**Kick-off: three-axis gantry workstation for training colleges**

A regional training authority is tendering for three-axis gantry workstations: a tool travels over a work surface on the machine's own cabinet. Learners will program handling, dispensing and inspection on them. We plan 100 a year.

**Work**
- Travel 450 mm front to back, 400 mm across and 250 mm vertically, at 500, 500 and 250 mm/s.
- 5 kg at the tool mount. Return to a taught point within 0.05 mm.
- Existing tool cartridges fit between two faces 106 mm apart, with three M4 screws a side at 27 mm pitch.
- Existing fixtures use M5 threads on a 40 mm grid. The surface carries 500 N. Parts on fixtures, up to 150 mm high, must pass under everything but the tool.
- Learners read the vertical position by eye, at the machine.

**Place**
- A learner sits at the front: surface 700 to 800 mm above the floor, knee room, and a place to put the keyboard away.
- Free-standing, not bolted down. At most 150 kg. Within 1,050 x 1,050 mm of floor and 2,000 mm of height at every axis position, with everything closed.
- Behind the surface stands the college's signal-lamp mast: 19.8 mm tube, 500 mm tall, 1 kg, 20 N push at its top. It is not counted in the height.
- Dry classroom. Spills and loose screws on the surface must not reach the electrics.

**Supply and safety**
- 230 V single phase, 16 A; Ethernet to a host computer.
- The college guards the cell and gives us a two-channel guard contact. Stops follow IEC 60204-1, category 1. The vertical axis must not fall.
- Machines are switched off every evening and must restart without homing.

**Upkeep**
- College technicians reach all wiring with hand tools, leaving surface and fixtures in place.
- Under the tender's rules, wearing parts and motors have standard mounting sizes.

# The design

**A machine that may tip**

The brief gives speeds but no ramps. Because the cabinet stands free, tipping sets them. I estimate 2.6 kg for the tool slide, 7.5 kg for the saddle with its vertical axis and 18 kg for the bridge. With 5 kg of tool, 33 kg moves front to back (Y), 15 kg across (X) and 7.6 kg vertically (Z). The bridge's mass lies about 1.1 m above the floor. With the bridge at the rear, I put the centre of mass 0.28 m ahead of the rear feet, so 130 kg x 9.81 x 0.28 m = 357 N m holds the front feet down. A ramp of 5 m/s² takes 33 x 5 x 1.1 = 182 N m; about 1 g would lift them. I cap every ramp at 5 m/s², the quick stop too. The axes then need 165 N, 75 N and 7.6 x (9.81 + 5) = 113 N.

**Bridge or table**

A fixed bridge over a moving table would be stiffer. But an 800 mm plate that travels 450 mm sweeps 1,250 mm, and I have 1,050. So the work stays still and the bridge moves, on two axes 600 mm apart along the plate's edges.

Driving only one side would save a motor. The guide blocks on a carriage stand 46 mm apart, so 5 µm of play there becomes 5 x 600 / 46 = 65 µm at the far column, more than the whole allowance. Both sides get a screw and a motor, and the second follows the first electronically. A cross shaft would need a right-angle gearbox on each screw, with its own play.

A 100 mm granite top would weigh 0.8 x 0.71 x 0.1 x 2,900 = 165 kg, above the limit for the whole machine. I take 10 mm precision aluminium plate, 15 kg, on the cabinet's flanges. It gives: 500 N at the middle of its 620 mm span sags it about 0.0135 x 500 x 620² / 6.55 x 10⁶ = 0.4 mm. Positions are therefore taught with the fixture loaded.

**One module, four times**

All four axes share one section, 110 mm wide and 69 mm high to the carriage top. A machine uses 2 x 684 + 740 + 455 = 2,563 mm of it, or 256 m a year, which justifies dies for a 6063 base and cover. Nothing else earns tooling at this volume. The base is a channel with milled seats for two 15 mm rails, 63 mm apart. The 6061 carriage rides on four blocks, and its wings rise through slots beside the cover.

A toothed belt would be faster than anyone asks, and it stretches. I use 16 mm rolled ball screws. At 3,000 rpm a 10 mm lead gives 500 mm/s on X and Y, and a 5 mm lead gives 250 mm/s on Z. A 5 mm lead on X and Y would need 6,000 rpm. The 400 W motors give 2π x 1.27 x 0.9 / 0.01 = 718 N, rated at 700 N a screw; the 100 W Z motor gives 360 N. X and Y have far more thrust than the ramps use. The price is a 2,100 N peak if an axis stalls. The bumpers sit above the end plates' M3 screws, so the upper two take up to 2,100 x 42 / 34 / 2 = 1,300 N each.

Z would run down its screw, so its motor has a spring brake. Holding 7.6 kg takes 7.6 x 9.81 x 0.005 / 2π = 0.06 N m. Absolute encoders keep position and bridge squareness overnight.

Each screw is held by a preloaded angular-contact pair at the motor end and floats at the other. Over 726 mm and 20 K, aluminium outgrows steel by 0.16 mm. The motors sit in line. Folding them back would shorten the module but add a belt, and the Y motors already end flush with the plate's front edge.

**Height and the beam**

Columns of 80 x 80 slotted profile, 237 mm long, put the beam's underside 333 mm above the plate. The vertical module ends 174 mm above it, which clears the 150 mm parts. The beam stands on edge, with its 110 mm width upright. Its floor alone, 6 x 110³ / 12 = 665,000 mm⁴, sags 0.014 mm under 15 kg at mid-span.

Twist is the weak side, because the channel is open. The payload hangs 0.31 m in front and puts in 15 N m. With about 1,500 N m² for base and rails, the tool drops 7.6 x 0.3 / 1,500 x 0.31 = 0.5 mm at mid-span, before any help from the clamped ends. That drop repeats, but it bends a long straight path; if dispensing can't bear that, the beam must become a closed box.

Dowels square the Y and Z modules, the columns' foot plates and the beam's brackets. Each pair meets one round hole and one slot, so scatter in spacing cannot jam it. No dowels hold the beam in its brackets; it slides there to take up the span until it is screwed down.

**Cables, cabinet and learner**

Seven cables ride in the Y chain, four go on through X, and only the tool line uses Z. The Z chain loops over its motor, unguided, and may lean on it; it needs a guide, not drawn yet.

The cabinet is 2 mm laser-cut, bent and welded steel; its open cut edges need brushing by hand before powder coating. The drives stand on a 440 x 495 mm panel that leaves through the 570 x 514 mm door opening. A screwed cover opens the far side, so the work plate stays on. A sheet roof under the plate drains spills into the knee space, behind the keyboard drawer. A safety relay first calls a quick stop, which takes 0.5 / 5 = 0.1 s, and removes drive torque after 0.2 s.

Plates and the beam's brackets are milled; the chains' trays and brackets are laser cut and bent. Servos, bearings, rails and screws are bought in standard sizes.

Assembly starts with the cabinet, then the wired panel, door and work plate. Each module is built aside. Its nut is bolted only once the screw lies in both bearings, so the nut centres itself; the coupling and motor follow. The Y modules go down first, with the rubber rings already on their sockets, then columns, beam, vertical module, tool bracket, scale with pointer, and chains. For greasing, four screws free a cover; on the vertical module the tool bracket comes off first, because the cover has too little room to slide down.

**Against the brief**

- Travel: met, 450 x 400 x 250 mm, with at least two screw leads left before the bumpers. A full-speed overrun needs 25 mm to stop and Y has 20 mm at the rear, so it would touch the bumpers at about 0.2 m/s.
- Speeds: met, at the motors' rated 3,000 rpm; the longest screw, with a 13 mm core, is safe from whipping up to 15.1 x 10⁷ x 13 / 726² = 3,700 rpm. Thrust for 5 kg: met on every axis.
- Return within 0.05 mm: to be tested; I expect about 0.02 mm cold. But 8 K of warming moves a Y nut by 531 x 12 x 10⁻⁶ x 8 = 0.05 mm, so the warm-up must be worked out, and nuts without play specified, before release.
- Cartridge faces and M5 grid: met, 106 mm apart and 40 mm pitch. Across, the outermost rows of holes lie 39 mm and 1 mm outside the tool's travel.
- 500 N on the surface: carried, with the 0.4 mm sag. Part height: met, 174 mm. The tool mount stops 268 mm above the plate, so cartridges must reach down. The buyer has yet to give their length; if it falls short, the tool bracket must hang lower.
- Vertical reading: met. On bare lines learners would have to count, so the 2 mm scale on the Z module has figures 4.8 mm high at its 10 mm lines, from 0 to 250. A pointer screwed to the carriage's side ends 2 mm beside the scale. Both are on the module's right, so learners read them from that side.
- Surface height: met, 750 mm. The knee space is 480 mm wide but only 328 mm deep, so the learner sits back. Desks usually give 450 mm: the knee wall must move back unless the college agrees to less. Keyboard drawer: met, up to 446 mm wide.
- Floor space: met, 946 x 946 mm over the stop button, lamp arm, X motor and chain loop. Height: met, about 1,775 of 2,000 mm with the tool raised.
- Mass: met by estimate, 125 of 150 kg.
- Lamp mast: met; its tube stands 42 mm clear behind the bridge, and the push bends its 60 x 8 mm arm with 20 x 500 / 640 = 16 MPa.
- Spills: met for the electrical panel, since the roof lies under every open hole above it; to be tested at the two cable holes under the Y modules, which are 1 mm wider all round than their sockets and lead into the pillars. A spill would run down that gap, so a rubber ring fills it round each socket, through the module's floor and 8 mm into the plate. Missed for the keyboard: six rows of open holes lie over its drawer, so plug them for wet work until the model gets a sheet there. Two spare 5 mm holes in the near wall need plugs too. The modules' side slots are open too, which suits a classroom and not a grinding shop.
- Supply: met, about 14 A in all: 13 A for the drives with all motors at rated power, and 1.1 A for the controls. Host and guard sockets: met.
- Category 1 stop and Z holding: designed in, to be tested. The brake's feed opens together with the torque, so the Z drive must be set to close the brake first. Restart without homing: met.
- Service with the surface in place: met. Standard mounting sizes: met for motors, bearings, guide blocks and ball nuts, though a motor with a different encoder needs its matching drive; missed for the ball screws, whose ends are machined to order. The screws wear too, so their ends must change to a screw maker's catalogue form. The drive end has 27 mm of 12 mm journal and a 13 mm stub; the catalogue's lengths have to be worked through the bearing seats, lock nuts, couplings and motor housings.

I haven't drawn the new screw ends or the Z chain's guide yet, so the model that follows lacks them. They hold up its release, as do the warm-up and the nuts.

design.py (build123d, millimetres) builds the pieces and their assembly, and ends with product, the parts list, where each made piece names the folder of its shop programs. Its other words: bodies: what moves as one, the first standing still; joins: how the copies of a body hold; joints: a tree, each at 0 in the pose drawn; loops: pins that close a linkage; couples: gears, screws, belts and cables; cables: drawn only; order: each copy with the way it comes from, and how far; show: about six seconds of the product at work; carries: the load of its use; yearly: how many are made in a year; spec: the ratings, loads, sizes and flows of such a product; drives: what moves each axis; tools: tool points with their payload. Part 1 of 4:

FILE: design.py
"""Moving-bridge gantry of four covered ball-screw modules, on a steel control cabinet."""
import math
from collections import defaultdict
from contextlib import contextmanager
from dataclasses import dataclass, replace

from build123d import *


PX, NX, PY, NY, PZ, NZ = (1, 0, 0), (-1, 0, 0), (0, 1, 0), (0, -1, 0), (0, 0, 1), (0, 0, -1)
BOTH = (1, -1)
ON_BASE = (Align.CENTER, Align.CENTER, Align.MIN)
SUNK = (Align.CENTER, Align.CENTER, Align.MAX)

# ---------------------------------------------------------------- metric fasteners
PITCH = {3: 0.5, 4: 0.7, 5: 0.8, 6: 1.0, 8: 1.25, 12: 1.75}
TAP_DRILL = {3: 2.5, 4: 3.3, 5: 4.2, 6: 5.0, 8: 6.8, 12: 10.2}
CLEARANCE = {3: 3.4, 4: 4.5, 5: 5.5, 6: 6.6, 8: 9.0, 12: 14.0}
COUNTERBORE = {3: 6.0, 4: 7.6, 5: 9.5, 8: 15.0}
COUNTERSINK = 2.24  # head of ISO 10642, in diameters
CAP_HEAD = {3: 5.5, 4: 7.0, 5: 8.5, 6: 10.0}
BUTTON_HEAD = {3: 5.7, 4: 7.6, 5: 9.5, 8: 14.0}
HEX_KEY = {3: 2.5, 4: 3, 5: 4, 6: 5, 8: 6}
CLINCH = {3: (4.2, 6.3, 1.5), 4: (5.4, 7.9, 2)}  # self-clinching nuts: hole, body, height
REAM_STOCK, REAM_RUNOUT, DOWEL_SEAT = 0.2, 1.0, 6
LEAD_IN = 0.5  # chamfer at the mouth of each seat and on each spigot
PILOT_PLAY = 0.04
DOWEL_PLAY, DOWEL_FLOAT = 0.04, 1  # of a dowel in a slot: across it, and each way along it


@dataclass
class Holes:
    """Like holes that open toward `way` at the points `at`. Size is the thread, the dowel, or the diameter of plain holes."""
    kind: str  # plain, clear, counterbored, countersunk, tapped, reamed or slotted
    size: float
    way: tuple
    at: list
    depth: float
    seat: float = 0  # depth of the counterbore
    blind: bool = False
    along: tuple = None  # the direction of a slot

    @property
    def drill_depth(self):
        return self.depth + self.blind * (REAM_RUNOUT if self.kind == "reamed" else 2 * PITCH[self.size])


def hole_and_slot(holes):
    """What goes onto a pair of dowels: a reamed hole sets its place, and a slot that points at that hole sets its direction."""
    first, second = holes.at
    return [replace(holes, at=[first]), replace(holes, kind="slotted", at=[second], along=tuple((Vector(second) - Vector(first)).normalized()))]


def grid(xs, ys, zs):
    """Every combination of the given coordinates."""
    many = lambda v: v if isinstance(v, (list, tuple, range)) else [v]
    return [(x, y, z) for x in many(xs) for y in many(ys) for z in many(zs)]


def pair(half, middle=0):
    return [middle - half, middle + half]


def square(circle, middle=0):
    """Coordinates of four holes at 45 degrees on a pitch circle."""
    return pair(circle / 2 * math.cos(math.radians(45)), middle)


def mirrored(half):
    """A closed outline from its right half."""
    return [*half, *((-a, b) for a, b in reversed(half))]


def frame(origin, x_dir=PX, z_dir=PZ):
    return Location(Plane(origin, x_dir, z_dir))


def point(place, p):
    return tuple(round(v, 4) for v in (place * Pos(p)).position)


def direction(place, way):
    return tuple(round(v, 6) for v in (place * Pos(way)).position - place.position)


# ---------------------------------------------------------------- cabinet and work plate
TABLE_L, TABLE_W, TABLE_T = 800, 710, 10
TABLE_Z = 750
CABINET_TOP = TABLE_Z - TABLE_T
CABINET_BOTTOM = 90
SHEET, THIN_SHEET, TRAY_SHEET, THICK_SHEET = 2, 1.5, 3, 4  # bends have an inner radius of one thickness
SEAM, SHEET_CORNER_R = 0.2, 4
COAT_PLAY, BARB = 0.4, 0.6  # in a powder-coated cut-out: play across, and how far a barb reaches behind each edge
RIM, PILLAR, RAIL_RIM = 45, 115, 30
KNEE_DEPTH = 330
KNEE_SIDES = (PILLAR - SHEET, TABLE_W - PILLAR + SHEET)
FLOOR_Z = (CABINET_BOTTOM + SHEET, CABINET_BOTTOM + 2 * SHEET)
REAR_FACE = TABLE_L - SHEET
FRONT_RAIL_Z = 718
ROOF_X, ROOF_Y, ROOF_Z = 320, (125, 585), 720
HATCH_X, HATCH_Z, HATCH_LAP, HATCH_SCREWS_A_ROW = (50, 750), (200, 620), 20, 4
CORNER = 25
CORNER_X, CORNER_Y = (CORNER, TABLE_L - CORNER), (CORNER, TABLE_W - CORNER)
PAD, PAD_T = 32, 12
GROMMET_D, GROMMET_HOLE, GROMMET_BORE = 65, 54, 47
GROMMET_X, GROMMET_Z = 98, 681
DIAPHRAGM_SETBACK, DIAPHRAGM_T = 4, 2
CHAIN_GROMMET_X = 690
WALL_HOLES = Holes("plain", 5, NY, grid((15, 59), 0, 726), SHEET)
DOOR_X, DOOR_TOP, DOOR_DEPTH, DOOR_CLIP = (140, 775), 714, 15, 40
DOOR_BOTTOM, DOOR_GAP, FOAM_PAD, FOAM_Z = 130, 1, 20, 693
OPENING_X, OPENING_Z, OPENING_R = (175, 745), (160, 674), 8  # close above the locks, so that the locked door can't be lifted off its hook
LOCK_X, LOCK_Z, LOCK_D, LOCK_FLATS = (209, 722), 660, 19, 16
HOOK_LIP, HOOK_FOOT, HOOK_PLAY, HOOK_SEAT, HOOK_RAMP = 10, 20, 1, 6, 8  # ramps lead the hook down into its seat
HOOK_L = OPENING_X[1] - OPENING_X[0] - 2 * HOOK_RAMP - HOOK_PLAY
DRAWER_Y, DRAWER_Z, DRAWER_PROUD, DRAWER_FRONT_DEPTH = (PILLAR + 3, TABLE_W - PILLAR - 3), (660, 715), 4, 15
PULL_L, PULL_H, PULL_R = 96, 30, 3
SLIDE_X, SLIDE_L, SLIDE_W, SLIDE_H, SLIDE_Z, DRAWER_TRAVEL = 14, 300, 13, 28, 690, 250
TRAY_Z, TRAY_H, TRAY_BACK = 664, 44, 314
FAN_Y, FAN_Z, FAN, FAN_T, FAN_SCREWS, FAN_BORE = 430, 330, 120, 25, 105, 114
FAN_FILTER, FAN_FILTER_T, FAN_FILTER_FLOOR = 124, 10, 4
VENT_W, VENT_L, VENT_PITCH, VENT_Y, VENT_Z, VENTS_A_ROW = 5, 80, 12, 110, (500, 600), 9
INLET_Y, INLET_Z, INLET_CUT = 500, 190, (32, 25)  # IEC 60320 C20 inlet
ISOLATOR_Y, ISOLATOR_Z, ISOLATOR_CUT, ISOLATOR_CASE, ISOLATOR_TERMINALS = 560, 620, 12, 60, 12
GUARD_Y, NETWORK_Y, PANEL_SOCKET_D = 440, 380, 16  # M12 sockets with an M16 x 1.5 neck
STOP_AT, RESET_AT, BUTTON_D, CONTACTS_DEPTH = (0, PILLAR / 2, 620), (0, PILLAR / 2, 560), 22, 45
EARTH_AT, DOOR_EARTH_AT, PLATE_EARTH_AT = (560, TABLE_W, 113), (600, -DOOR_DEPTH, 220), (340, 70, 0)

GRID_PITCH = 40
GRID_X = [80 + GRID_PITCH * i for i in range(10)]
GRID_Y = [TABLE_W / 2 + GRID_PITCH * (i - 5.5) for i in range(12)]
FIXTURE_X, FIXTURE_Y = (550, 670), (TABLE_W / 2 - 120, TABLE_W / 2)
ARM_AT, ARM_L, ARM_W, ARM_T = (740, 350, TABLE_Z), 174, 60, 8
ARM_SCREW_X, ARM_SCREW_Y = (25, 51), pair(17)
POST_X, POST_D, POST_H, POST_BORE, POST_CHAMFER = 143, 35, 58, 20, 3
POST_FLANGE_D, POST_FLANGE_T, POST_PCD = 54, 14, 45

# ---------------------------------------------------------------- the module
# In a module x runs from the drive end of its base to the idle end, y across, z up from its underside.
HALF, WALL_H, WALL_T, WALL_CHAMFER = 55, 45, 4, 3
FLOOR_T, PAD_Z, PAD_IN, SHOULDER_Z, PORT_IN = 6, 10, 23.5, 11.5, 48.2
COVER_TOP, COVER_FLAT, COVER_HALF, COVER_EAVE, COVER_LIP, COVER_T, LIP_T = 66, 29, 45, 59, 55, 2.5, 4
COVER_SEAM_Y, COVER_SEAM_DEPTH = (27.4, 28), 0.4
COVER_PLAY = 0.4  # on each side of the drive plate and the end cap, so that the cover lies on their flat tops only
SCREW_Z = 35
RAIL_Y, RAIL_W, RAIL_H, RAIL_PITCH, RAIL_END, RAIL_SETBACK = 31.5, 15, 12.5, 60, 20, 18  # size 15 profile rail
BLOCK_W, BLOCK_L, BLOCK_TOP, BLOCK_SCREWS, BLOCK_X = 34, 40, PAD_Z + 24, 26, (41, 87)
NIPPLE_D, NIPPLE_L, NIPPLE_Z = 6, 4.5, 18.5
CARRIAGE_L, CARRIAGE_TOP, WING_IN, WING_BOTTOM = 108, 69, 47, 46.5
CARRIAGE_HALF, ARM_TOP, DECK_HALF, DECK_TOP = 47.5, 53, 30, 60
NUT_WALL_T, NUT_WALL_HALF, NUT_WALL_BOTTOM, NUT_SEAT_D, NUT_SEAT_DEPTH, SCREW_WAY = 20, 20, 16.5, 29, 50, 19
FLAG_HEAD, FLAG_L, FLAG_HALF, FLAG_SCREW_X, FLAG_SCREW_Y = (0.5, 21), 90, 10, 17, pair(15)
WING_SCREW_X, WING_SCREW_Y = pair(45, CARRIAGE_L / 2), pair(51)
SIDE_TAP_X, SIDE_TAP_Z = 93, 53
POINTER_TIP, POINTER_SHOULDER, POINTER_TOP, POINTER_HALF = 43, 49, 58, 4
ARM_GRIP = 15  # under the heads of the outer block screws
SCREW_D, JOURNAL_D, STUB_D, NUT_D, NUT_FLANGE_D, NUT_FLATS, NUT_FLANGE_T, NUT_PCD = 16, 12, 10, 28, 48, 40, 10, 38
DRIVE_PLATE_T, END_CAP_T, NECK_R = 8, 6, 3.5
DRIVE_BOSS, END_BOSS = 19, 15
BEARING_W, FIXED_D, FIXED_SHOULDER, FLOATING_D, FLOATING_DEPTH = 8, 28, 23, 26, 17  # bearings 7001 and 6000
FLOATING_SETBACK, CLIP_GROOVE, CLIP_T, SCREW_TAIL = 14, 8, 1, 3.5
RECESS_D, RETAINER_D, RETAINER_T, RETAINER_PCD = 42, 41.5, 5, 34
RETAINER_GAP = 0.4  # the bearing pair stands this far proud of its seat, so that the retainer never bottoms
SPACER_D, SPACER_BORE, SPACER_T, LOCK_NUT_D, LOCK_NUT_T = 17, 12.2, 3, 20, 8
COUPLING_X, COUPLING_L, STUB_END, SHAFT_END = -43.5, 32, -24, -25
HOUSING_SCREWS, SPIGOT_H, HOUSING_CHAMFER, SLOT_W = 19, 2, 1, 10
THROAT_D, THROAT_L = 38, 3  # the housing's bore is no wider than this behind its spigot
BUMPER_D, BUMPER_Y, BUMPER_Z, BUMPER_LONG, BUMPER_SHORT, BUMPER_STUD = 12, 32, 47, 25, 10, 8
SENSOR_L, SENSOR_W, SENSOR_H, SENSOR_SCREW, SENSOR_Y, SENSOR_OVERRUN = 23, 8, 8, 11, 5, 3
HOME_OFFSET, SPLITTER_OFFSET, SPLITTER_L, SPLITTER_W, LEAD_Z = 30, 80, 32, 20, FLOOR_T + 2.5
SPLITTER_SOCKET_D, SPLITTER_SOCKET_L, LEAD_HOLE = 10, 26, 12  # M8 socket
SPLITTER_RING_L = 14  # through the base's floor and on into the work plate
GROOVE_W, GROOVE_MOUTH, GROOVE_Z = 3.4, 2.6, (2.3, 5.5)  # a 3 mm sensor lead snaps into this groove in the floor
MOUNT_Y, BASE_DOWEL_Y = pair(16), -RAIL_Y
RULE_Z, RULE_W, RULE_T, RULE_MARGIN, RULE_SCALE = 19, 22, 0.8, 2, 440
RULE_ZERO = 400  # the line that the pointer meets with the tool at its lowest
FIGURE_Y, FIGURE_PITCH, FIGURE_STEP, STROKE_L, STROKE_W = 12, 3.6, 1.1, 1.6, 0.4
FIGURE_STROKES = {"a": (0, 2), "b": (1, 1), "c": (1, -1), "d": (0, -2), "e": (-1, -1), "f": (-1, 1), "g": (0, 0)}  # steps across and up
FIGURES = ("abcdef", "bc", "abdeg", "abcdg", "bcfg", "acdfg", "acdefg", "abc", "abcdefg", "abcdfg")
TICK_PITCH, TICKS_A_MARK, SHORT_TICK, LONG_TICK, TICK_MARGIN, TICK_W, TICK_DEPTH = 2, 5, 3, 8, 1, 0.15, 0.3

SIDE_GROOVES = [(0, 7.5), (0.8, 7.5), (0.8, 8.5), (0, 8.5), (0, 13), (1, 13.5), (1, 17), (0, 17.5)]  # depth and height
BOSS_HALF, BOSS_TOP, BOSS_CHAMFER, BOSS_CLEAR = 38, 60, 4, 0.5
BASE_SECTION = mirrored([
    (HALF, 0), *((HALF - depth, z) for depth, z in SIDE_GROOVES),
    (HALF, WALL_H - WALL_CHAMFER), (HALF - WALL_CHAMFER, WALL_H), (PORT_IN, WALL_H), (PORT_IN, BLOCK_TOP + 2),
    (HALF - WALL_T, BLOCK_TOP), (HALF - WALL_T, SHOULDER_Z), (RAIL_Y + RAIL_W / 2, SHOULDER_Z),
    (RAIL_Y + RAIL_W / 2, PAD_Z), (PAD_IN, PAD_Z), (PAD_IN - 1, FLOOR_T),
    (GROOVE_MOUTH / 2, FLOOR_T), (GROOVE_MOUTH / 2, GROOVE_Z[1]), (GROOVE_W / 2, GROOVE_Z[1] - 0.5), (GROOVE_W / 2, GROOVE_Z[0])])
COVER_UNDERSIDE = [(COVER_HALF - LIP_T, COVER_EAVE - 1.5), (COVER_FLAT - 0.5, COVER_TOP - COVER_T)]
COVER_SEAM = [(COVER_SEAM_Y[0], COVER_TOP), *((y, COVER_TOP - COVER_SEAM_DEPTH) for y in COVER_SEAM_Y), (COVER_SEAM_Y[1], COVER_TOP)]
COVER_HALF_SECTION = [*COVER_SEAM, (COVER_FLAT, COVER_TOP), (COVER_HALF, COVER_EAVE), (COVER_HALF, COVER_LIP), (COVER_HALF - LIP_T, COVER_LIP), *COVER_UNDERSIDE]
COVER_SECTION = mirrored(COVER_HALF_SECTION)
END_NECK = [(y - COVER_PLAY, z) for y, z in ((COVER_HALF - LIP_T, WALL_H), *COVER_UNDERSIDE)]
END_OUTLINE = mirrored([(HALF, 0), (HALF, WALL_H - WALL_CHAMFER), (HALF - WALL_CHAMFER, WALL_H), *END_NECK])
BOSS_OUTLINE = mirrored([(BOSS_HALF, PAD_Z + BOSS_CLEAR), (BOSS_HALF, BOSS_TOP - BOSS_CHAMFER), (BOSS_HALF - BOSS_CHAMFER, BOSS_TOP)])
PORTS = (pair(51), (5, 39))


@dataclass
class Servo:
    """A servo's standard face, and the housing and coupling that go with it."""
    flange: int
    pilot: int
    pcd: int
    thread: int
    shaft: int
    length: int
    flange_t: int
    housing: int
    housing_l: int
    housing_bore: int
    coupling: int
    magnets: int


SERVO_60 = Servo(60, 50, 70, 5, 14, 91, 8, 64, 47, 44, 34, 30)  # standard 60 mm servo face
SERVO_40 = Servo(40, 30, 46, 4, 8, 95, 5, 50, 42, 30, 26, 18)  # standard 40 mm servo face
PILOT_H, PILOT_DEPTH, ENCODER_CAP, MAGNET_SPAN, AIR_GAP = 3, 4, 32, (-44, -14), 0.5
PLUG_H, PLUG_SIDE, PLUG_SETBACKS = 12, 18, {"motor": 44, "encoder": 14}


@dataclass
class Axle:
    """One of the three axes. `carriage` is the place of the carriage's nut end; `sense` is -1 where the joint counts against the module's x."""
    name: str
    length: int
    carriage: int
    stroke: tuple
    sense: int
    lead: int
    servo: Servo
    mounts: tuple
    dowels: tuple = ()

    @property
    def rail_holes(self):
        last = self.length - RAIL_SETBACK - RAIL_END
        return sorted(range(last, DRIVE_BOSS + RAIL_END, -RAIL_PITCH))

    @property
    def sensors(self):
        """Drive-end limit, home and idle-end limit: x, y and the way that each one's lead points.
        The nut's flange and the flag behind it make one target, 100 long, which stays over a limit until the carriage is on its bumpers."""
        near, far = sorted(self.carriage + self.sense * s for s in self.stroke)
        first = near - NUT_FLANGE_T - SENSOR_OVERRUN
        return [(first, SENSOR_Y, 1), (first + HOME_OFFSET, -SENSOR_Y, 1), (far + FLAG_L + SENSOR_OVERRUN, SENSOR_Y, -1)]

    @property
    def splitter(self):
        return self.sensors[0][0] + SPLITTER_OFFSET


# ---------------------------------------------------------------- bridge and tool bracket
PLATE_T = 10
Y_START, Y_MIDDLES = 146, (HALF, TABLE_W - HALF)
FOOT_L, FOOT_HALF = 170, 57
COLUMN, COLUMN_H, COLUMN_SLOTS, COLUMN_ON_FOOT = 80, 237, 20, 124
COLUMN_CORE, COLUMN_THREAD, COLUMN_R = 6.8, 24, 2  # 8 series slotted profile
T_SLOT = [(4.1, 0), (4.1, 4), (10, 4), (10, 6.5), (4.5, 12)]
CORNER_VOID, CORNER_VOID_PITCH = 5, 69
MIDDLE_VOID_ARM = [(13, -13), (25, -12), (31, -6.5), (36, -6.5), (36, 6.5), (31, 6.5), (25, 12)]
CAP_L, CAP_W = 92, 90
TOE_X, TOE_H, BEAM_BACK, BRACKET_BACK, BRACKET_HEEL, BRACKET_TIP = -11, 7, 13, 45, 26, 5
BRACKET_H = TOE_H + 2 * HALF
POCKET_FLOOR, POCKET_HALF, POCKET_LEDGE, POCKET_R, BEAM_SCREWS = 25, 35, 12, 8, 15
BRACKET_SCREW_X, BRACKET_SCREW_Y, TOE_SCREW_X, TOE_SCREW_Y = 35, pair(22), 4, (-35, 0, 35)
BRACKET_DOWEL_X, BRACKET_DOWEL_Y = 19, pair(38)
X_START, Z_MIDDLE, Z_START = 756, 484, 1385
ADAPTER_SPAN = (-109, 109)
BACK_L, BACK_HALF = 113, 65
CHEEK_X, CHEEK_L, CHEEK_T, CHEEK_OUT, CHEEK_HOLES, CHEEK_HOLE_SETBACK = (22, 88), 161, 8, 61, 27, 8
TOOL_FLOOR_Z, TOOL_FLOOR_T = (83, 151), 8
CHEEK_SCREW_HALF, TOOL_FLOOR_SCREW_Z = 23, (93, 141)
RISER_L, RISER_HALF, WINDOW_X, WINDOW_Y, WINDOW_R = 150, 28, (-42, -10), (3, 25), 3.5

Y_AXIS = Axle("Y", 684, 506, (-425, 25), 1, 10, SERVO_60, (40, 240, 440, 640), (76, 616))
X_AXIS = Axle("X", 740, X_START - Z_MIDDLE - CARRIAGE_L // 2, (-310, 90), -1, 10, SERVO_60,
              tuple(X_START - y for middle in Y_MIDDLES for y in pair(BEAM_SCREWS, middle)))
Z_AXIS = Axle("Z", 455, 312, (0, 250), -1, 5, SERVO_40, (160, 280), (147, 327))

COLUMN_X = Y_START + Y_AXIS.carriage + COLUMN_ON_FOOT
COLUMN_Z = TABLE_Z + CARRIAGE_TOP + PLATE_T
CAP_TOP = COLUMN_Z + COLUMN_H + PLATE_T
BEAM_X, BEAM_Z = COLUMN_X + BEAM_BACK, CAP_TOP + TOE_H + HALF
Z_BACK = BEAM_X - CARRIAGE_TOP - PLATE_T
Y_FRAMES = [frame((Y_START, y, TABLE_Z)) for y in Y_MIDDLES]
X_FRAME = frame((BEAM_X, X_START, BEAM_Z), NY, NX)
Z_FRAME = frame((Z_BACK, Z_MIDDLE, Z_START), NZ, NX)
ADAPTER_FRAME = X_FRAME * Pos(X_AXIS.carriage, 0, CARRIAGE_TOP)
TOOL_FRAME = Z_FRAME * Pos(Z_AXIS.carriage, 0, CARRIAGE_TOP)
COLUMN_FACE = Pos(COLUMN_X, Y_MIDDLES[1] + COLUMN / 2, 0)

# ---------------------------------------------------------------- drag chains
LINK_PITCH, LINK_R, LINK_HALF, LINK_INSIDE, LINK_PLAY, LINK_BEND = 38, 15, 25, 19, 0.2, (-2, 58)
CROSSBAR_L, CROSSBAR_T, PIN_HEAD, PIN_D = 16, 2.5, 11, 7
DIVIDER_L, DIVIDER_T = 6, 1.2  # parts each link's two layers of cables
END_BODY, END_FLOOR, END_SCREW_X, END_SCREW_Y = (18, 51), 3, (27, 43), 8
Y_CHAIN_Y, X_CHAIN_X = 771, BEAM_X - 5 - END_SCREW_Y
CHAIN_SPACER_T = 5
TRAY_HALF, TRAY_LIP, X_TRAY_SPAN = 30, 12, (10, X_START)
X_TRAY_SCREW_Y = range(40, 740, 230)
Y_TRAY_SPAN, Y_TRAY_LEG, Y_TRAY_LIP, Y_TRAY_SCREW_X, Y_TRAY_SCREW_DROP = (190, 650), 60, 18, range(210, 650, 105), 16
Y_TRAY_EDGE, HANGER_EDGE = Y_CHAIN_Y + LINK_HALF + 12, Y_CHAIN_Y + LINK_HALF + 5
HANGER_L, HANGER_H, HANGER_SCREW_Z = 64, 40, 26
GUIDE_Z, GUIDE_FRONT = 1047, 85
GUIDE_X, GUIDE_SIZE, GUIDE_NECK = 842, 80, 10
SHELF_SPAN, SHELF_DROP, SHELF_SCREW_Y, SHELF_SCREW_Z = (430, 476), 62, (440, 466), -50


@dataclass
class Chain:
    """A drag chain. From the fixed end's pivot, x of `place` runs along the first run and z into the loop; `end` is the moving end's pivot."""
    axle: Axle
    place: Location
    end: tuple
    sense: int
    shape: list  # each link's heading at rest
    floors_inside: tuple  # whether the fixed and the moving end link are screwed down on the loop's inside

    def headings(self, stroke=0.0):
        """Each link's heading with the axis at `stroke`: the bend rolls along the chain and keeps both ends."""
        last, middle = len(self.shape) - 1, next(i for i, h in enumerate(self.shape) if h > 90)

        def rolled(shift, spread):
            spots = [min(max(middle + (i - middle - shift) * spread, 0), last - 1e-9) for i in range(last + 1)]
            return [self.shape[int(s)] + (self.shape[int(s) + 1] - self.shape[int(s)]) * (s % 1) for s in spots]

        def miss(shift, spread):
            x, z = pivots(rolled(shift, spread))[-1]
            return x - self.end[0] - self.sense * stroke, z - self.end[1]

        shift, spread, step = self.sense * stroke / 2 / LINK_PITCH, 1.0, 1e-5
        for _ in range(20):
            (x, z), (xa, za), (xb, zb) = miss(shift, spread), miss(shift + step, spread), miss(shift, spread + step)
            scale_by = step / ((xa - x) * (zb - z) - (xb - x) * (za - z))
            shift, spread = shift - (x * (zb - z) - z * (xb - x)) * scale_by, spread - (z * (xa - x) - x * (za - z)) * scale_by
        return rolled(shift, spread)

    def bends(self, stroke=0.0):
        headings = self.headings(stroke)
        return [b - a for a, b in zip([0, *headings], headings)]

    @property
    def links(self):
        headings = self.headings()
        return [self.place * Location((x, 0, z), (0, -h, 0)) for (x, z), h in zip(pivots(headings), headings)]

    @property
    def fixed_end(self):
        return self.place * Rot(180 * self.floors_inside[0], 0, 0)

    @property
    def moving_end(self):
        return self.place * Location((self.end[0], 0, self.end[1]), (0, 180, 0)) * Rot(180 * self.floors_inside[1], 0, 0)


def pivots(headings):
    out = [(0.0, 0.0)]
    for h in map(math.radians, headings):
        out.append((out[-1][0] + LINK_PITCH * math.cos(h), out[-1][1] + LINK_PITCH * math.sin(h)))
    return out


Y_CHAIN = Chain(Y_AXIS, frame((572, Y_CHAIN_Y, CABINET_TOP + LINK_R), NX, PZ), (-155, 99), -1,
                [0, 0, 0, 42, 92, 144, 173, 175, 177, 178, 179, 180, 180], (False, False))
X_CHAIN = Chain(X_AXIS, frame((X_CHAIN_X, 510, BEAM_Z + HALF + SHEET + LINK_R), NY, PZ), (95, 88), -1,
                [0] * 9 + [27, 78, 127, 177] + [180] * 6, (False, True))
Z_CHAIN = Chain(Z_AXIS, frame((Z_BACK + CHAIN_SPACER_T + LINK_R, Z_MIDDLE, 1365), PZ, NX),
                (-124, CHAIN_SPACER_T + CARRIAGE_TOP + PLATE_T + 2 * LINK_R), 1,
                [0, 0, 0, 1, 2, 4, 52, 63, 111, 163, 179] + [180] * 8, (True, True))
HANGER_FRAME = COLUMN_FACE * Pos(0, 0, Y_CHAIN.moving_end.position.Z + LINK_R)
GUIDE_FRAME = COLUMN_FACE * Pos(0, 0, GUIDE_Z)
SHELF_FRAME = Pos(Z_BACK + PLATE_T, 0, X_CHAIN.moving_end.position.Z - LINK_R)
X_TRAY_FRAME = Pos(X_CHAIN_X, 0, BEAM_Z + HALF)

# ---------------------------------------------------------------- cables and their cord grips
MOTOR_CABLE, ENCODER_CABLE, MAINS_CABLE, SIGNAL_CABLE, WIRE, SENSOR_LEAD = 7, 6, 7, 5, 4, 3
OUTER, INNER = -4.5, 3.5  # the two layers in a chain, from its middle toward the inside of its bend
# Diameter, lane from the middle of the Y chain, and layer
CHAIN_CABLES = {"X motor": (MOTOR_CABLE, -13.5, OUTER), "X encoder": (ENCODER_CABLE, -4.5, OUTER),
                "Z encoder": (ENCODER_CABLE, 4.5, OUTER), "Z motor": (MOTOR_CABLE, 13.5, OUTER),
                "tool": (SIGNAL_CABLE, -9, INNER), "Z sensors": (SIGNAL_CABLE, 0, INNER), "X sensors": (SIGNAL_CABLE, 9, INNER)}
X_LANES = {"Z motor": 9, "Z encoder": -9, "Z sensors": 9, "tool": -9}
Y_MOTOR_CABLES = {"motor": (MOTOR_CABLE, -5, 0), "encoder": (ENCODER_CABLE, 5, 0)}
GRIP_L, GRIP_X, GRIP_Z = 14, 140, 652
SADDLE_W, SADDLE_L, SADDLE_H, SADDLE_WINDOW, ROWS = 40, 20, 24, (36, 21), (10, 19)  # cables lie in two rows above a sheet
TRUNK_Z, FAN_LEAD_Y, FAN_LEAD_Z, BUTTON_LEAD_X, CLIMB_Y = 696, 340, 140, 90, 400


@dataclass
class Grip:
    """A split block with a rubber insert, which two screws from behind its sheet draw shut on its cables."""
    cables: dict
    half: float
    height: float
    axis_z: float

    def screws(self, sheet):
        return Holes("clear", 3, NZ, grid(0, pair(self.half - 3.5), -sheet), sheet)

    @property
    def inserts(self):
        return Holes("tapped", 3, NZ, [(x, y, self.axis_z) for x, y, _ in self.screws(0).at], self.height - self.axis_z)


MOTOR_GRIP, CHAIN_GRIP = Grip(Y_MOTOR_CABLES, 15, 20, ROWS[0]), Grip(CHAIN_CABLES, 26, 26, LINK_R)
MOTOR_GRIP_FRAMES = [frame((GRIP_X, KNEE_SIDES[0], GRIP_Z), PX, NY), frame((GRIP_X, KNEE_SIDES[1], GRIP_Z), NX, PY)]
TRAY_GRIP_FRAME = Y_CHAIN.fixed_end * Pos(-END_BODY[1] - GRIP_L, 0, -LINK_R)
HANGER_GRIP_FRAME = Y_CHAIN.moving_end * Pos(END_BODY[1] + GRIP_L, 0, -LINK_R)

# ---------------------------------------------------------------- electrical panel
# It stands close behind the door and comes out through it. On the panel x runs to the rear, y up and z toward the door.
PANEL_X, PANEL_Y, PANEL_Z, PANEL_W, PANEL_H, PANEL_STANDOFF = 355, 270, 172, 440, 495, 14
PANEL_FRAME = frame((PANEL_X, PANEL_Y, PANEL_Z), PX, NY)
PANEL_SCREW_X, PANEL_SCREW_Y, PANEL_RAIL_H = (10, 375), (52, 443), 40
PANEL_RAIL_PLACES = [Pos(0, PANEL_Y + PANEL_STANDOFF, PANEL_Z + y) for y in PANEL_SCREW_Y]
DUCT_W, DUCT_H, DUCT_T, DUCT_SLOT, DUCT_PITCH, DUCT_ROWS = 40, 100, 1.5, 8, 12.5, (20, 225, 475)
DUCT_L, RISER_X = PANEL_W - DUCT_W, PANEL_W - DUCT_W / 2
DUCT_PLACES, RISER_PLACE = [Pos(DUCT_L / 2, y) for y in DUCT_ROWS], frame((RISER_X, PANEL_H / 2, 0), PY)
UNIT_X, DRIVE_ROW, DIN_AT, BOARD_AT = range(25, DUCT_L, 50), 350, (225, 122.5), (225, 300)
DIN_L, DIN_W, DIN_H, DIN_T = 340, 35, 7.5, 1  # top-hat rail EN 60715
BOARD_W, BOARD_H, BOARD_T, BOARD_STANDOFF, BOARD_MARGIN, BOARD_HOLE, BOARD_PLUG_H = 160, 100, 1.6, 10, 5, 3.2, 9
# Each plug's place on the board, and the height above the panel at which its cable runs to a duct
BOARD_PLUGS = {"Y1": (25, 86, 42), "Y2": (50, 86, 42), "X": (75, 86, 58), "Z": (100, 86, 50), "controller": (137.5, 45, 50),
               "brake": (25, 14, 58), "supply": (50, 14, 50), "fan": (62.5, 14, 34), "safety": (87.5, 14, 50), "tool": (112.5, 14, 42)}


@dataclass
class Device:
    """A bought electrical unit. Each plug stands on the TOP or BOTTOM of its case, before the duct's slot -1, 0 or 1, at a height above the panel."""
    piece: str
    size: tuple
    plugs: dict
    on_rail: bool = False


TOP, BOTTOM, TAB_W, TAB_L, TAB_SCREW, PLUG = 1, -1, 16, 18, 13, (10, 8, 7)
DRIVE = Device("Servo drive", (40, 150, 150), {
    "mains in": (BOTTOM, 1, 26), "mains out": (BOTTOM, 1, 34), "control supply in": (BOTTOM, 1, 42), "control supply out": (BOTTOM, 1, 50),
    "brake": (BOTTOM, 1, 58), "motor": (BOTTOM, 1, 90), "encoder": (TOP, 1, 82),
    "bus in": (TOP, 1, 10), "bus out": (TOP, 1, 18), "STO in": (TOP, 1, 26), "STO out": (TOP, 1, 34)})
FILTER = Device("Mains filter", (50, 85, 45), {"in": (TOP, 0, 18), "out": (BOTTOM, 0, 18)})
BREAKER = Device("Circuit breaker", (36, 86, 70), {"in": (BOTTOM, 1, 50), "out": (TOP, 0, 18)}, True)
TERMINALS = Device("Terminal blocks", (50, 64, 48), {
    "in": (BOTTOM, 0, 18), "supply": (BOTTOM, 1, 34), "earth": (BOTTOM, -1, 26), "door": (BOTTOM, -1, 42),
    "drives": (TOP, 0, 18), "control supply": (TOP, -1, 42), "plate": (TOP, -1, 10)}, True)
CONTACTOR = Device("Contactor", (45, 78, 86), {
    "upper poles": (TOP, 1, 18), "lower poles": (BOTTOM, 0, 18), "coil": (BOTTOM, 1, 58), "mirror contact": (BOTTOM, 1, 66)}, True)
SUPPLY = Device("Power supply", (40, 125, 113), {"in": (BOTTOM, 0, 34), "out": (TOP, 0, 50)}, True)
SAFETY_RELAY = Device("Safety relay", (45, 100, 114), {
    "board": (TOP, -1, 50), "STO": (TOP, 1, 26), "stop": (BOTTOM, -1, 74), "reset": (BOTTOM, -1, 82), "guard": (BOTTOM, 1, 90),
    "coil 1": (BOTTOM, 0, 58), "feedback 1": (BOTTOM, 0, 66), "coil 2": (BOTTOM, -1, 58), "feedback 2": (BOTTOM, -1, 66)}, True)
CONTROLLER = Device("Motion controller", (40, 110, 90), {"io": (TOP, -1, 50), "bus": (TOP, 0, 10), "network": (BOTTOM, -1, 74)}, True)
DRIVES = ("Y1", "Y2", "X", "Z")
LOWER_ROW = {"filter": FILTER, "breaker": BREAKER, "terminals": TERMINALS, "contactor 1": CONTACTOR, "contactor 2": CONTACTOR,
             "supply": SUPPLY, "safety": SAFETY_RELAY, "controller": CONTROLLER}
PANEL_UNITS = {**{name: (DRIVE, (x, DRIVE_ROW)) for name, x in zip(DRIVES, UNIT_X)},
               **{name: (device, (x, DIN_AT[1])) for (name, device), x in zip(LOWER_ROW.items(), UNIT_X)}}

# ---------------------------------------------------------------- holes
END_SCREWS = [(END_SCREW_X[0], END_SCREW_Y), (END_SCREW_X[1], -END_SCREW_Y)]
FIXED_END_HOLES = Holes("clear", 4, PZ, [(-x, y, END_FLOOR - LINK_R) for x, y in END_SCREWS], END_FLOOR)
IN_LINE_END_HOLES = Holes("clear", 4, PZ, grid([-x for x in END_SCREW_X], END_SCREW_Y, END_FLOOR - LINK_R), END_FLOOR)
MOVING_END_HOLES = Holes("clear", 4, PZ, [(x, y, END_FLOOR - LINK_R) for x, y in END_SCREWS], END_FLOOR)


def behind(holes, place, own, kind, depth, gap=0, blind=False):
    """The holes that lie behind those of a piece at `place`, in the coordinates of the piece at `own`."""
    across = own.inverse() * place
    at = [point(across, Vector(p) - Vector(holes.way) * (holes.depth + gap)) for p in holes.at]
    return Holes(kind, holes.size, direction(across, holes.way), at, depth, blind=blind)


HERE = Location()


def moved(holes, place, own=HERE):
    """The holes of a piece at `place`, in the coordinates of the piece at `own`."""
    return behind(holes, place, own, holes.kind, holes.depth, -holes.depth)


def clinch_holes(holes, place=HERE):
    """The holes for clinch nuts in the sheet behind a piece's screw holes."""
    return replace(behind(holes, place, HERE, "plain", SHEET), size=CLINCH[holes.size][0])


WING_SCREWS = Holes("counterbored", 4, PZ, grid(WING_SCREW_X, WING_SCREW_Y, PLATE_T), PLATE_T, 4.5)
WING_DOWELS = hole_and_slot(Holes("reamed", 4, NZ, grid(CARRIAGE_L / 2, WING_SCREW_Y, 0), 5, blind=True))
NUT_SCREWS = Holes("clear", 5, NX, grid(-NUT_FLANGE_T, square(NUT_PCD), square(NUT_PCD, SCREW_Z)), NUT_FLANGE_T)
INNER_BLOCK_SCREWS = Holes("counterbored", 4, PZ, grid(BLOCK_X, pair(RAIL_Y - BLOCK_SCREWS / 2), DECK_TOP), DECK_TOP - BLOCK_TOP, 6)
OUTER_BLOCK_SCREWS = Holes("clear", 4, PZ, grid(BLOCK_X, pair(RAIL_Y + BLOCK_SCREWS / 2), BLOCK_TOP + ARM_GRIP), ARM_GRIP)
CARRIAGE_DOWELS = Holes("reamed", 4, PZ, grid(CARRIAGE_L / 2, WING_SCREW_Y, CARRIAGE_TOP), DOWEL_SEAT, blind=True)
FLAG_SCREWS = Holes("clear", 3, NZ, grid(FLAG_SCREW_X, FLAG_SCREW_Y, NUT_WALL_BOTTOM - THIN_SHEET), THIN_SHEET)
POINTER_SCREW = Holes("clear", 3, PY, [(SIDE_TAP_X, HALF + THIN_SHEET, SIDE_TAP_Z)], THIN_SHEET)
CARRIAGE_HOLES = [INNER_BLOCK_SCREWS, OUTER_BLOCK_SCREWS, CARRIAGE_DOWELS, behind(NUT_SCREWS, HERE, HERE, "tapped", 12, blind=True),
                  behind(FLAG_SCREWS, HERE, HERE, "tapped", 6, blind=True),
                  behind(WING_SCREWS, Pos(0, 0, CARRIAGE_TOP), HERE, "tapped", 12, blind=True),
                  *(Holes("tapped", 3, (0, s, 0), [(SIDE_TAP_X, s * HALF, SIDE_TAP_Z)], 5, blind=True) for s in BOTH)]

DRIVE_PLATE_SCREWS = Holes("counterbored", 3, NX, grid(-DRIVE_PLATE_T, *PORTS), DRIVE_PLATE_T, 3.2)
END_CAP_SCREWS = Holes("counterbored", 3, PX, grid(END_CAP_T, *PORTS), END_CAP_T, 3.2)
RETAINER_SCREWS = Holes("countersunk", 3, NZ, [(RETAINER_PCD / 2 * c, RETAINER_PCD / 2 * s, 0) for c, s in ((1, 0), (0, 1), (-1, 0), (0, -1))], RETAINER_T)
HOUSING_BOLTS = Holes("counterbored", 4, PX, grid(DRIVE_BOSS, pair(HOUSING_SCREWS), pair(HOUSING_SCREWS, SCREW_Z)), DRIVE_BOSS + DRIVE_PLATE_T, 5)
END_DOWEL_Y, END_DOWEL_Z, COVER_SCREW_Y = pair(RAIL_Y), 5, pair(12)


def on_screw(x):
    """The place of a round part on the screw's axis, its z along the module."""
    return frame((x, 0, SCREW_Z), PY, PX)


def end_holes(inward, boss, thickness):
    """Dowels, bumper studs and cover screws of a drive plate (inward = 1) or end cap (-1)."""
    return [*hole_and_slot(Holes("reamed", 3, (inward, 0, 0), grid(0, END_DOWEL_Y, END_DOWEL_Z), 3.3, blind=True)),
            Holes("tapped", 4, (inward, 0, 0), grid(inward * boss, pair(BUMPER_Y), BUMPER_Z), 10, blind=True),
            Holes("tapped", 3, PZ, grid(-inward * thickness / 2, COVER_SCREW_Y, COVER_TOP - COVER_T), 7, blind=True)]


DRIVE_PLATE_HOLES = [DRIVE_PLATE_SCREWS, HOUSING_BOLTS, *end_holes(1, DRIVE_BOSS, DRIVE_PLATE_T),
                     behind(RETAINER_SCREWS, on_screw(-RETAINER_T), HERE, "tapped", 9, RETAINER_GAP, True)]
END_CAP_HOLES = [END_CAP_SCREWS, *end_holes(-1, END_BOSS, END_CAP_T)]
X_TRAY_SCREWS = Holes("countersunk", 3, PZ, grid(END_SCREW_Y, X_TRAY_SCREW_Y, SHEET), SHEET)
SPLITTER_SCREWS = Holes("counterbored", 3, PZ, [(s * 10, s * 6, SENSOR_H) for s in BOTH], SENSOR_H, 4)
SENSOR_HOLE = Holes("counterbored", 3, PZ, [(SENSOR_SCREW, 0, SENSOR_H)], SENSOR_H, 4)


def motor_screws(servo):
    return Holes("clear", servo.thread, NZ, grid(square(servo.pcd), square(servo.pcd), -servo.flange_t), servo.flange_t)


def housing_holes(servo):
    return [behind(HOUSING_BOLTS, HERE, on_screw(-DRIVE_PLATE_T), "tapped", 10, blind=True),
            behind(motor_screws(servo), Pos(0, 0, -servo.housing_l), HERE, "tapped", 12 if servo is SERVO_60 else 9, blind=True)]


def sensor_places(axle):
    return [frame((x, y, FLOOR_T), (tail, 0, 0)) for x, y, tail in axle.sensors]


def rail_screws(axle):
    return Holes("counterbored", 4, PZ, grid(axle.rail_holes, 0, RAIL_H), RAIL_H, 5.3)


def mount_screws(axle):
    return Holes("clear", 5, PZ, grid(axle.mounts, MOUNT_Y, FLOOR_T), FLOOR_T)


def base_dowels(axle):
    """Through a rail's pad, cut with the rail seats. They set the module's direction on what carries it"""
    return Holes("reamed", 4, PZ, grid(axle.dowels, BASE_DOWEL_Y, PAD_Z), PAD_Z)


def dowel_seats(holes, place=HERE, own=HERE):
    """The blind holes that hold the dowels for a piece at `place`."""
    return behind(holes, place, own, "reamed", DOWEL_SEAT, blind=True)


def cover_screws(axle):
    return Holes("clear", 3, PZ, grid((-DRIVE_PLATE_T / 2, axle.length + END_CAP_T / 2), COVER_SCREW_Y, COVER_TOP), COVER_T)


def base_holes(axle):
    holes = [mount_screws(axle), Holes("tapped", 4, PZ, grid(axle.rail_holes, pair(RAIL_Y), PAD_Z), PAD_Z),
             Holes("plain", LEAD_HOLE, PZ, [(axle.splitter, 0, FLOOR_T)], FLOOR_T),
             behind(SPLITTER_SCREWS, Pos(axle.splitter, 0, FLOOR_T), HERE, "tapped", FLOOR_T),
             *(behind(SENSOR_HOLE, place, HERE, "tapped", FLOOR_T) for place in sensor_places(axle))]
    for x, way in ((0, NX), (axle.length, PX)):
        holes += [Holes("tapped", 3, way, grid(x, *PORTS), 11, blind=True), Holes("reamed", 3, way, grid(x, END_DOWEL_Y, END_DOWEL_Z), 6)]
    if axle is X_AXIS:
        holes += [behind(X_TRAY_SCREWS, X_TRAY_FRAME, X_FRAME, "tapped", 8, blind=True),
                  behind(IN_LINE_END_HOLES, X_CHAIN.fixed_end, X_FRAME, "tapped", 9, SHEET, True)]
    if axle is Z_AXIS:
        holes.append(behind(FIXED_END_HOLES, Z_CHAIN.fixed_end, Z_FRAME, "tapped", FLOOR_T, CHAIN_SPACER_T))
    return holes


CORES = (pair(COLUMN_SLOTS), pair(COLUMN_SLOTS))
FOOT_SCREWS = Holes("countersunk", 8, NZ, grid(pair(COLUMN_SLOTS, COLUMN_ON_FOOT), CORES[1], 0), PLATE_T)
FOOT_HOLES = [WING_SCREWS, *WING_DOWELS, FOOT_SCREWS]
COLUMN_HOLES = [Holes("tapped", 8, way, grid(*CORES, z), COLUMN_THREAD, blind=True) for z, way in ((0, NZ), (COLUMN_H, PZ))]
CAP_SCREWS = Holes("countersunk", 8, PZ, grid(*CORES, 0), PLATE_T)
BRACKET_SCREWS = Holes("clear", 6, PZ, grid(BRACKET_SCREW_X, BRACKET_SCREW_Y, POCKET_LEDGE), POCKET_LEDGE)
TOE_SCREWS = Holes("countersunk", 6, PZ, grid(TOE_SCREW_X, TOE_SCREW_Y, TOE_H), TOE_H)
CAP_DOWELS = Holes("reamed", 4, PZ, grid(BRACKET_DOWEL_X, BRACKET_DOWEL_Y, 0), DOWEL_SEAT, blind=True)
BRACKET_DOWELS = hole_and_slot(Holes("reamed", 4, NZ, CAP_DOWELS.at, 5, blind=True))
CAP_HOLES = [CAP_SCREWS, CAP_DOWELS, *(behind(holes, HERE, HERE, "tapped", PLATE_T) for holes in (BRACKET_SCREWS, TOE_SCREWS))]
BEAM_TAPS = Holes("tapped", 5, NX, grid(BEAM_BACK, pair(BEAM_SCREWS), [TOE_H + HALF + y for y in MOUNT_Y]), POCKET_FLOOR - BEAM_BACK)
SHELF_SCREWS = Holes("clear", 4, PX, grid(THICK_SHEET, SHELF_SCREW_Y, SHELF_SCREW_Z), THICK_SHEET)
SHELF_TAPS = behind(MOVING_END_HOLES, X_CHAIN.moving_end, SHELF_FRAME, "tapped", THICK_SHEET)
ADAPTER_DOWELS = dowel_seats(base_dowels(Z_AXIS), Z_FRAME, ADAPTER_FRAME)
ADAPTER_HOLES = [WING_SCREWS, *WING_DOWELS, ADAPTER_DOWELS, behind(mount_screws(Z_AXIS), Z_FRAME, ADAPTER_FRAME, "tapped", PLATE_T),
                 behind(SHELF_SCREWS, SHELF_FRAME, ADAPTER_FRAME, "tapped", PLATE_T)]
CHEEK_MIDDLE, CHEEK_Y = sum(CHEEK_X) / 2, CHEEK_OUT - CHEEK_T / 2
CHEEK_SCREWS = Holes("counterbored", 4, NZ, grid(pair(CHEEK_SCREW_HALF, CHEEK_MIDDLE), pair(CHEEK_Y), 0), PLATE_T, 4.5)
RISER_SCREWS = Holes("clear", 4, NX, grid(WINDOW_X[1], pair(sum(WINDOW_Y) / 2), PLATE_T / 2), -WINDOW_X[1])
BACK_HOLES = [WING_SCREWS, *WING_DOWELS, CHEEK_SCREWS, behind(RISER_SCREWS, HERE, HERE, "tapped", 12, blind=True)]
RISER_TAPS = behind(MOVING_END_HOLES, Z_CHAIN.moving_end, TOOL_FRAME, "tapped", PLATE_T)
CHAIN_SPACER_HOLES = behind(FIXED_END_HOLES, HERE, HERE, "clear", CHAIN_SPACER_T)
TOOL_FLOOR_SCREWS = Holes("counterbored", 3, PX, grid(CHEEK_X[1] + TOOL_FLOOR_T, pair(CHEEK_Y), TOOL_FLOOR_SCREW_Z), TOOL_FLOOR_T, 3.2)
SOCKET_H = 20
SOCKET_SCREWS = Holes("clear", 4, PZ, [(x, y, END_FLOOR - LINK_R + SOCKET_H) for x, y in END_SCREWS], SOCKET_H)


def cheek_holes(side):
    mine = lambda holes: [p for p in holes.at if p[1] * side > 0]
    tip = grid([CHEEK_MIDDLE, *pair(CHEEK_HOLES, CHEEK_MIDDLE)], side * CHEEK_OUT, PLATE_T + CHEEK_L - CHEEK_HOLE_SETBACK)
    return [Holes("counterbored", 4, (0, side, 0), tip, CHEEK_T, 4),
            Holes("tapped", 4, NZ, [(x, y, PLATE_T) for x, y, _ in mine(CHEEK_SCREWS)], 13, blind=True),
            Holes("tapped", 3, PX, [(CHEEK_X[1], y, z) for _, y, z in mine(TOOL_FLOOR_SCREWS)], 9, blind=True)]


POST_SCREWS = Holes("clear", 3, PZ, grid(square(POST_PCD), square(POST_PCD), POST_FLANGE_T), POST_FLANGE_T)
ARM_SCREWS = Holes("counterbored", 5, PZ, [*grid(ARM_SCREW_X[0], ARM_SCREW_Y, ARM_T), (ARM_SCREW_X[1], 0, ARM_T)], ARM_T, 5.5)
ARM_HOLES = [ARM_SCREWS, behind(POST_SCREWS, Pos(POST_X, 0, ARM_T), HERE, "tapped", ARM_T)]
TABLE_FRAME = Pos(0, 0, CABINET_TOP)
TABLE_SCREWS = Holes("counterbored", 8, PZ, grid(CORNER_X, CORNER_Y, TABLE_T), TABLE_T, 5)
TABLE_GRID = Holes("tapped", 5, PZ, grid(GRID_X, GRID_Y, TABLE_T), TABLE_T)
TABLE_DOWELS = [dowel_seats(base_dowels(Y_AXIS), place, TABLE_FRAME) for place in Y_FRAMES]
TABLE_LEAD_HOLES = Holes("plain", LEAD_HOLE, PZ, grid(Y_START + Y_AXIS.splitter, Y_MIDDLES, TABLE_T), TABLE_T)
TABLE_HOLES = [TABLE_SCREWS, TABLE_LEAD_HOLES, *TABLE_DOWELS, Holes("tapped", 5, PZ, [*grid(FIXTURE_X, FIXTURE_Y, TABLE_T), (*PLATE_EARTH_AT[:2], TABLE_T)], TABLE_T),
               behind(ARM_SCREWS, Pos(ARM_AT), TABLE_FRAME, "tapped", TABLE_T),
               *(behind(mount_screws(Y_AXIS), place, TABLE_FRAME, "tapped", TABLE_T) for place in Y_FRAMES)]

HANGER_SCREWS, GUIDE_SCREWS = (Holes("clear", 5, PY, grid(CORES[0], THICK_SHEET, z), THICK_SHEET) for z in (HANGER_SCREW_Z, THICK_SHEET - HANGER_SCREW_Z))
HANGER_HOLES = [behind(MOVING_END_HOLES, Y_CHAIN.moving_end, HANGER_FRAME, "tapped", THICK_SHEET), moved(CHAIN_GRIP.screws(THICK_SHEET), HANGER_GRIP_FRAME, HANGER_FRAME)]
Y_TRAY_SCREWS = Holes("clear", 4, PY, grid(Y_TRAY_SCREW_X, TABLE_W + TRAY_SHEET, CABINET_TOP - Y_TRAY_SCREW_DROP), TRAY_SHEET)
Y_TRAY_HOLES = [behind(FIXED_END_HOLES, Y_CHAIN.fixed_end, HERE, "clear", TRAY_SHEET), moved(CHAIN_GRIP.screws(TRAY_SHEET), TRAY_GRIP_FRAME)]
SLIDE_SCREW_X = (30, 150, 270)

SLIDE_FRAMES = [frame((SLIDE_X, PILLAR, SLIDE_Z), PX, PY), frame((SLIDE_X, TABLE_W - PILLAR, SLIDE_Z), PX, NY)]
SLIDE_WALL_SCREWS = Holes("clear", 4, NZ, grid(SLIDE_SCREW_X, 0, -SHEET), SHEET)
SLIDE_TRAY_SCREWS = Holes("clear", 4, PZ, grid(SLIDE_SCREW_X, 0, SLIDE_W + THIN_SHEET), THIN_SHEET)
FAN_HOLES = Holes("clear", 4, PX, grid(TABLE_L, pair(FAN_SCREWS / 2, FAN_Y), pair(FAN_SCREWS / 2, FAN_Z)), SHEET)
FAN_FILTER_SCREWS = Holes("counterbored", 4, PZ, grid(pair(FAN_SCREWS / 2), pair(FAN_SCREWS / 2), FAN_FILTER_T), FAN_FILTER_T, FAN_FILTER_T - FAN_FILTER_FLOOR)
COVER_X, COVER_Z = ((low - HATCH_LAP, high + HATCH_LAP) for low, high in (HATCH_X, HATCH_Z))
HATCH_SCREW_X, HATCH_SCREW_Z = ((low - HATCH_LAP / 2, high + HATCH_LAP / 2) for low, high in (HATCH_X, HATCH_Z))
HATCH_ROW = [HATCH_SCREW_X[0] + (HATCH_SCREW_X[1] - HATCH_SCREW_X[0]) * n / (HATCH_SCREWS_A_ROW - 1) for n in range(HATCH_SCREWS_A_ROW)]
HATCH_SCREWS = Holes("clear", 4, PY, [*grid(HATCH_ROW, TABLE_W + THIN_SHEET, HATCH_SCREW_Z), *grid(HATCH_SCREW_X, TABLE_W + THIN_SHEET, sum(HATCH_Z) / 2)], THIN_SHEET)
PANEL_SOCKET_HOLES = Holes("plain", PANEL_SOCKET_D + COAT_PLAY, PX, grid(TABLE_L, (GUARD_Y, NETWORK_Y), INLET_Z), SHEET)
ISOLATOR_HOLES = Holes("clear", 4, PX, grid(TABLE_L, pair(24, ISOLATOR_Y), ISOLATOR_Z), SHEET)
INLET_FRAME = frame((TABLE_L, INLET_Y, INLET_Z), PY, PX)
INLET_SCREWS = Holes("clear", 3, PZ, grid(pair(21), 0, 3), 3)
REAR_WALL_INSERTS = clinch_holes(INLET_SCREWS, INLET_FRAME)
STANDOFF_D = {3: 4.2, 5: 7.1}
PANEL_SCREWS = Holes("clear", 5, PZ, grid(PANEL_SCREW_X, PANEL_SCREW_Y, 0), SHEET)
PANEL_RAIL_INSERTS = Holes("plain", STANDOFF_D[5], PY, grid([PANEL_X + x for x in PANEL_SCREW_X], SHEET, 0), SHEET)
BOARD_FRAME = Pos(*BOARD_AT, BOARD_STANDOFF - SHEET)
BOARD_SCREWS = Holes("clear", 3, PZ, grid((BOARD_MARGIN, BOARD_W / 2, BOARD_W - BOARD_MARGIN), (BOARD_MARGIN, BOARD_H - BOARD_MARGIN), BOARD_T), BOARD_T)
BOARD_POSTS = [(BOARD_AT[0] + x, BOARD_AT[1] + y, -SHEET) for x, y, _ in BOARD_SCREWS.at]
DIN_SCREWS = Holes("clear", 4, PZ, grid((-160, 0, 160), 0, DIN_T), DIN_T)
DUCT_SCREWS = Holes("clear", 4, PZ, grid(pair(150), 0, DUCT_T), DUCT_T)


def tab_screws(device):
    return Holes("clear", 4, PZ, grid(0, pair(device.size[1] / 2 + TAB_SCREW), 3), 3)


PANEL_FIXINGS = [moved(DIN_SCREWS, Pos(DIN_AT)), *(moved(DUCT_SCREWS, place) for place in (*DUCT_PLACES, RISER_PLACE)),
                 *(moved(tab_screws(device), Pos(at)) for device, at in PANEL_UNITS.values() if not device.on_rail)]


# ================================================================ features
def facing(at, way):
    return Location(Plane(at, z_dir=way))


def dowel_slot(g):
    with BuildSketch(*(Plane(p, g.along, g.way) for p in g.at)) as slot:
        SlotCenterToCenter(2 * DOWEL_FLOAT, g.size + DOWEL_PLAY)
    return slot.sketch


def drill(*groups):
    """Cuts groups of holes into the part that is being built."""
    for g in groups:
        if g.kind == "slotted":
            extrude(dowel_slot(g), g.depth, dir=-Vector(g.way), mode=Mode.SUBTRACT)
            continue
        with Locations(*(facing(p, g.way) for p in g.at)):
            d = g.size if g.kind in ("plain", "tapped", "reamed") else CLEARANCE[g.size]
            Cylinder(d / 2, g.depth, align=SUNK, mode=Mode.SUBTRACT)
            if g.blind:
                core = TAP_DRILL[g.size] if g.kind == "tapped" else g.size - REAM_STOCK
                Cylinder(core / 2, g.drill_depth, align=SUNK, mode=Mode.SUBTRACT)
            if g.kind == "counterbored":
                Cylinder(COUNTERBORE[g.size] / 2, g.seat, align=SUNK, mode=Mode.SUBTRACT)
            if g.kind == "countersunk":
                head = COUNTERSINK * g.size
                Cone(d / 2, head / 2, (head - d) / 2, align=SUNK, mode=Mode.SUBTRACT)


def block(xs, ys, zs, mode=Mode.ADD):
    """A box between the given coordinates."""
    with Locations((min(xs), min(ys), min(zs))):
        Box(*(max(v) - min(v) for v in (xs, ys, zs)), align=Align.MIN, mode=mode)


def rod(d, z0, z1, mode=Mode.ADD):
    """A cylinder on the z axis."""
    with Locations((0, 0, min(z0, z1))):
        Cylinder(d / 2, abs(z1 - z0), align=ON_BASE, mode=mode)


def seat(at, way, d, depth):
    """A bored seat with its lead-in."""
    with Locations(facing(at, way)):
        Cylinder(d / 2, depth, align=SUNK, mode=Mode.SUBTRACT)
        Cone(d / 2, d / 2 + LEAD_IN, LEAD_IN, align=SUNK, mode=Mode.SUBTRACT)


def outline(points, plane=Plane.XY):
    with BuildSketch(plane) as sketch:
        with BuildLine():
            Polyline(*points, close=True)
        make_face()
    return sketch.sketch


def flange(start, end, out, up, leg, t=SHEET, ears=(0, 0)):
    """A right-angled bend and its leg. Start and end lie on the sharp outer corner; the sheet runs `out` to it and the leg goes `up`. Ears widen the leg to close a corner."""
    start, end, out, up = map(Vector, (start, end, out, up))
    along = (end - start).normalized()
    plane = Plane(start, out, out.normalized().cross(up))
    with BuildSketch(plane) as bend:
        with Locations((-2 * t, 2 * t)):
            Circle(2 * t)
            Circle(t, mode=Mode.SUBTRACT)
            Rectangle(2 * t, 2 * t, align=(Align.MIN, Align.MAX), mode=Mode.INTERSECT)
    extrude(bend.sketch, (end - start).length, dir=along)
    side = outline([(-t, 2 * t), (0, 2 * t), (0, leg), (-t, leg)], Plane(start - along * ears[0], plane.x_dir, plane.z_dir))
    extrude(side, (end - start).length + sum(ears), dir=along)


# ================================================================ made pieces: the modules
def module_base(axle):
    """The lips beside the carriage are milled together with the rail seats, so the gap to them is the same all along."""
    with BuildPart() as base:
        extrude(outline(BASE_SECTION, Plane.YZ), axle.length, dir=PX)
        drill(*base_holes(axle))
        if axle.dowels:
            drill(*hole_and_slot(base_dowels(axle)))
    return base.part


def module_cover(axle):
    """With its four screws out, it slides off over the end cap, which opens the sensors and the grease nipples of the nut and the blocks."""
    with BuildPart() as cover:
        extrude(outline(COVER_SECTION, Plane.YZ.offset(-DRIVE_PLATE_T)), DRIVE_PLATE_T + axle.length + END_CAP_T, dir=PX)
        drill(cover_screws(axle))
    return cover.part


def make_y_base():
    return module_base(Y_AXIS)


def make_x_base():
    return module_base(X_AXIS)


def make_z_base():
    return module_base(Z_AXIS)


def make_y_cover():
    return module_cover(Y_AXIS)


def make_x_cover():
    return module_cover(X_AXIS)


def make_z_cover():
    return module_cover(Z_AXIS)
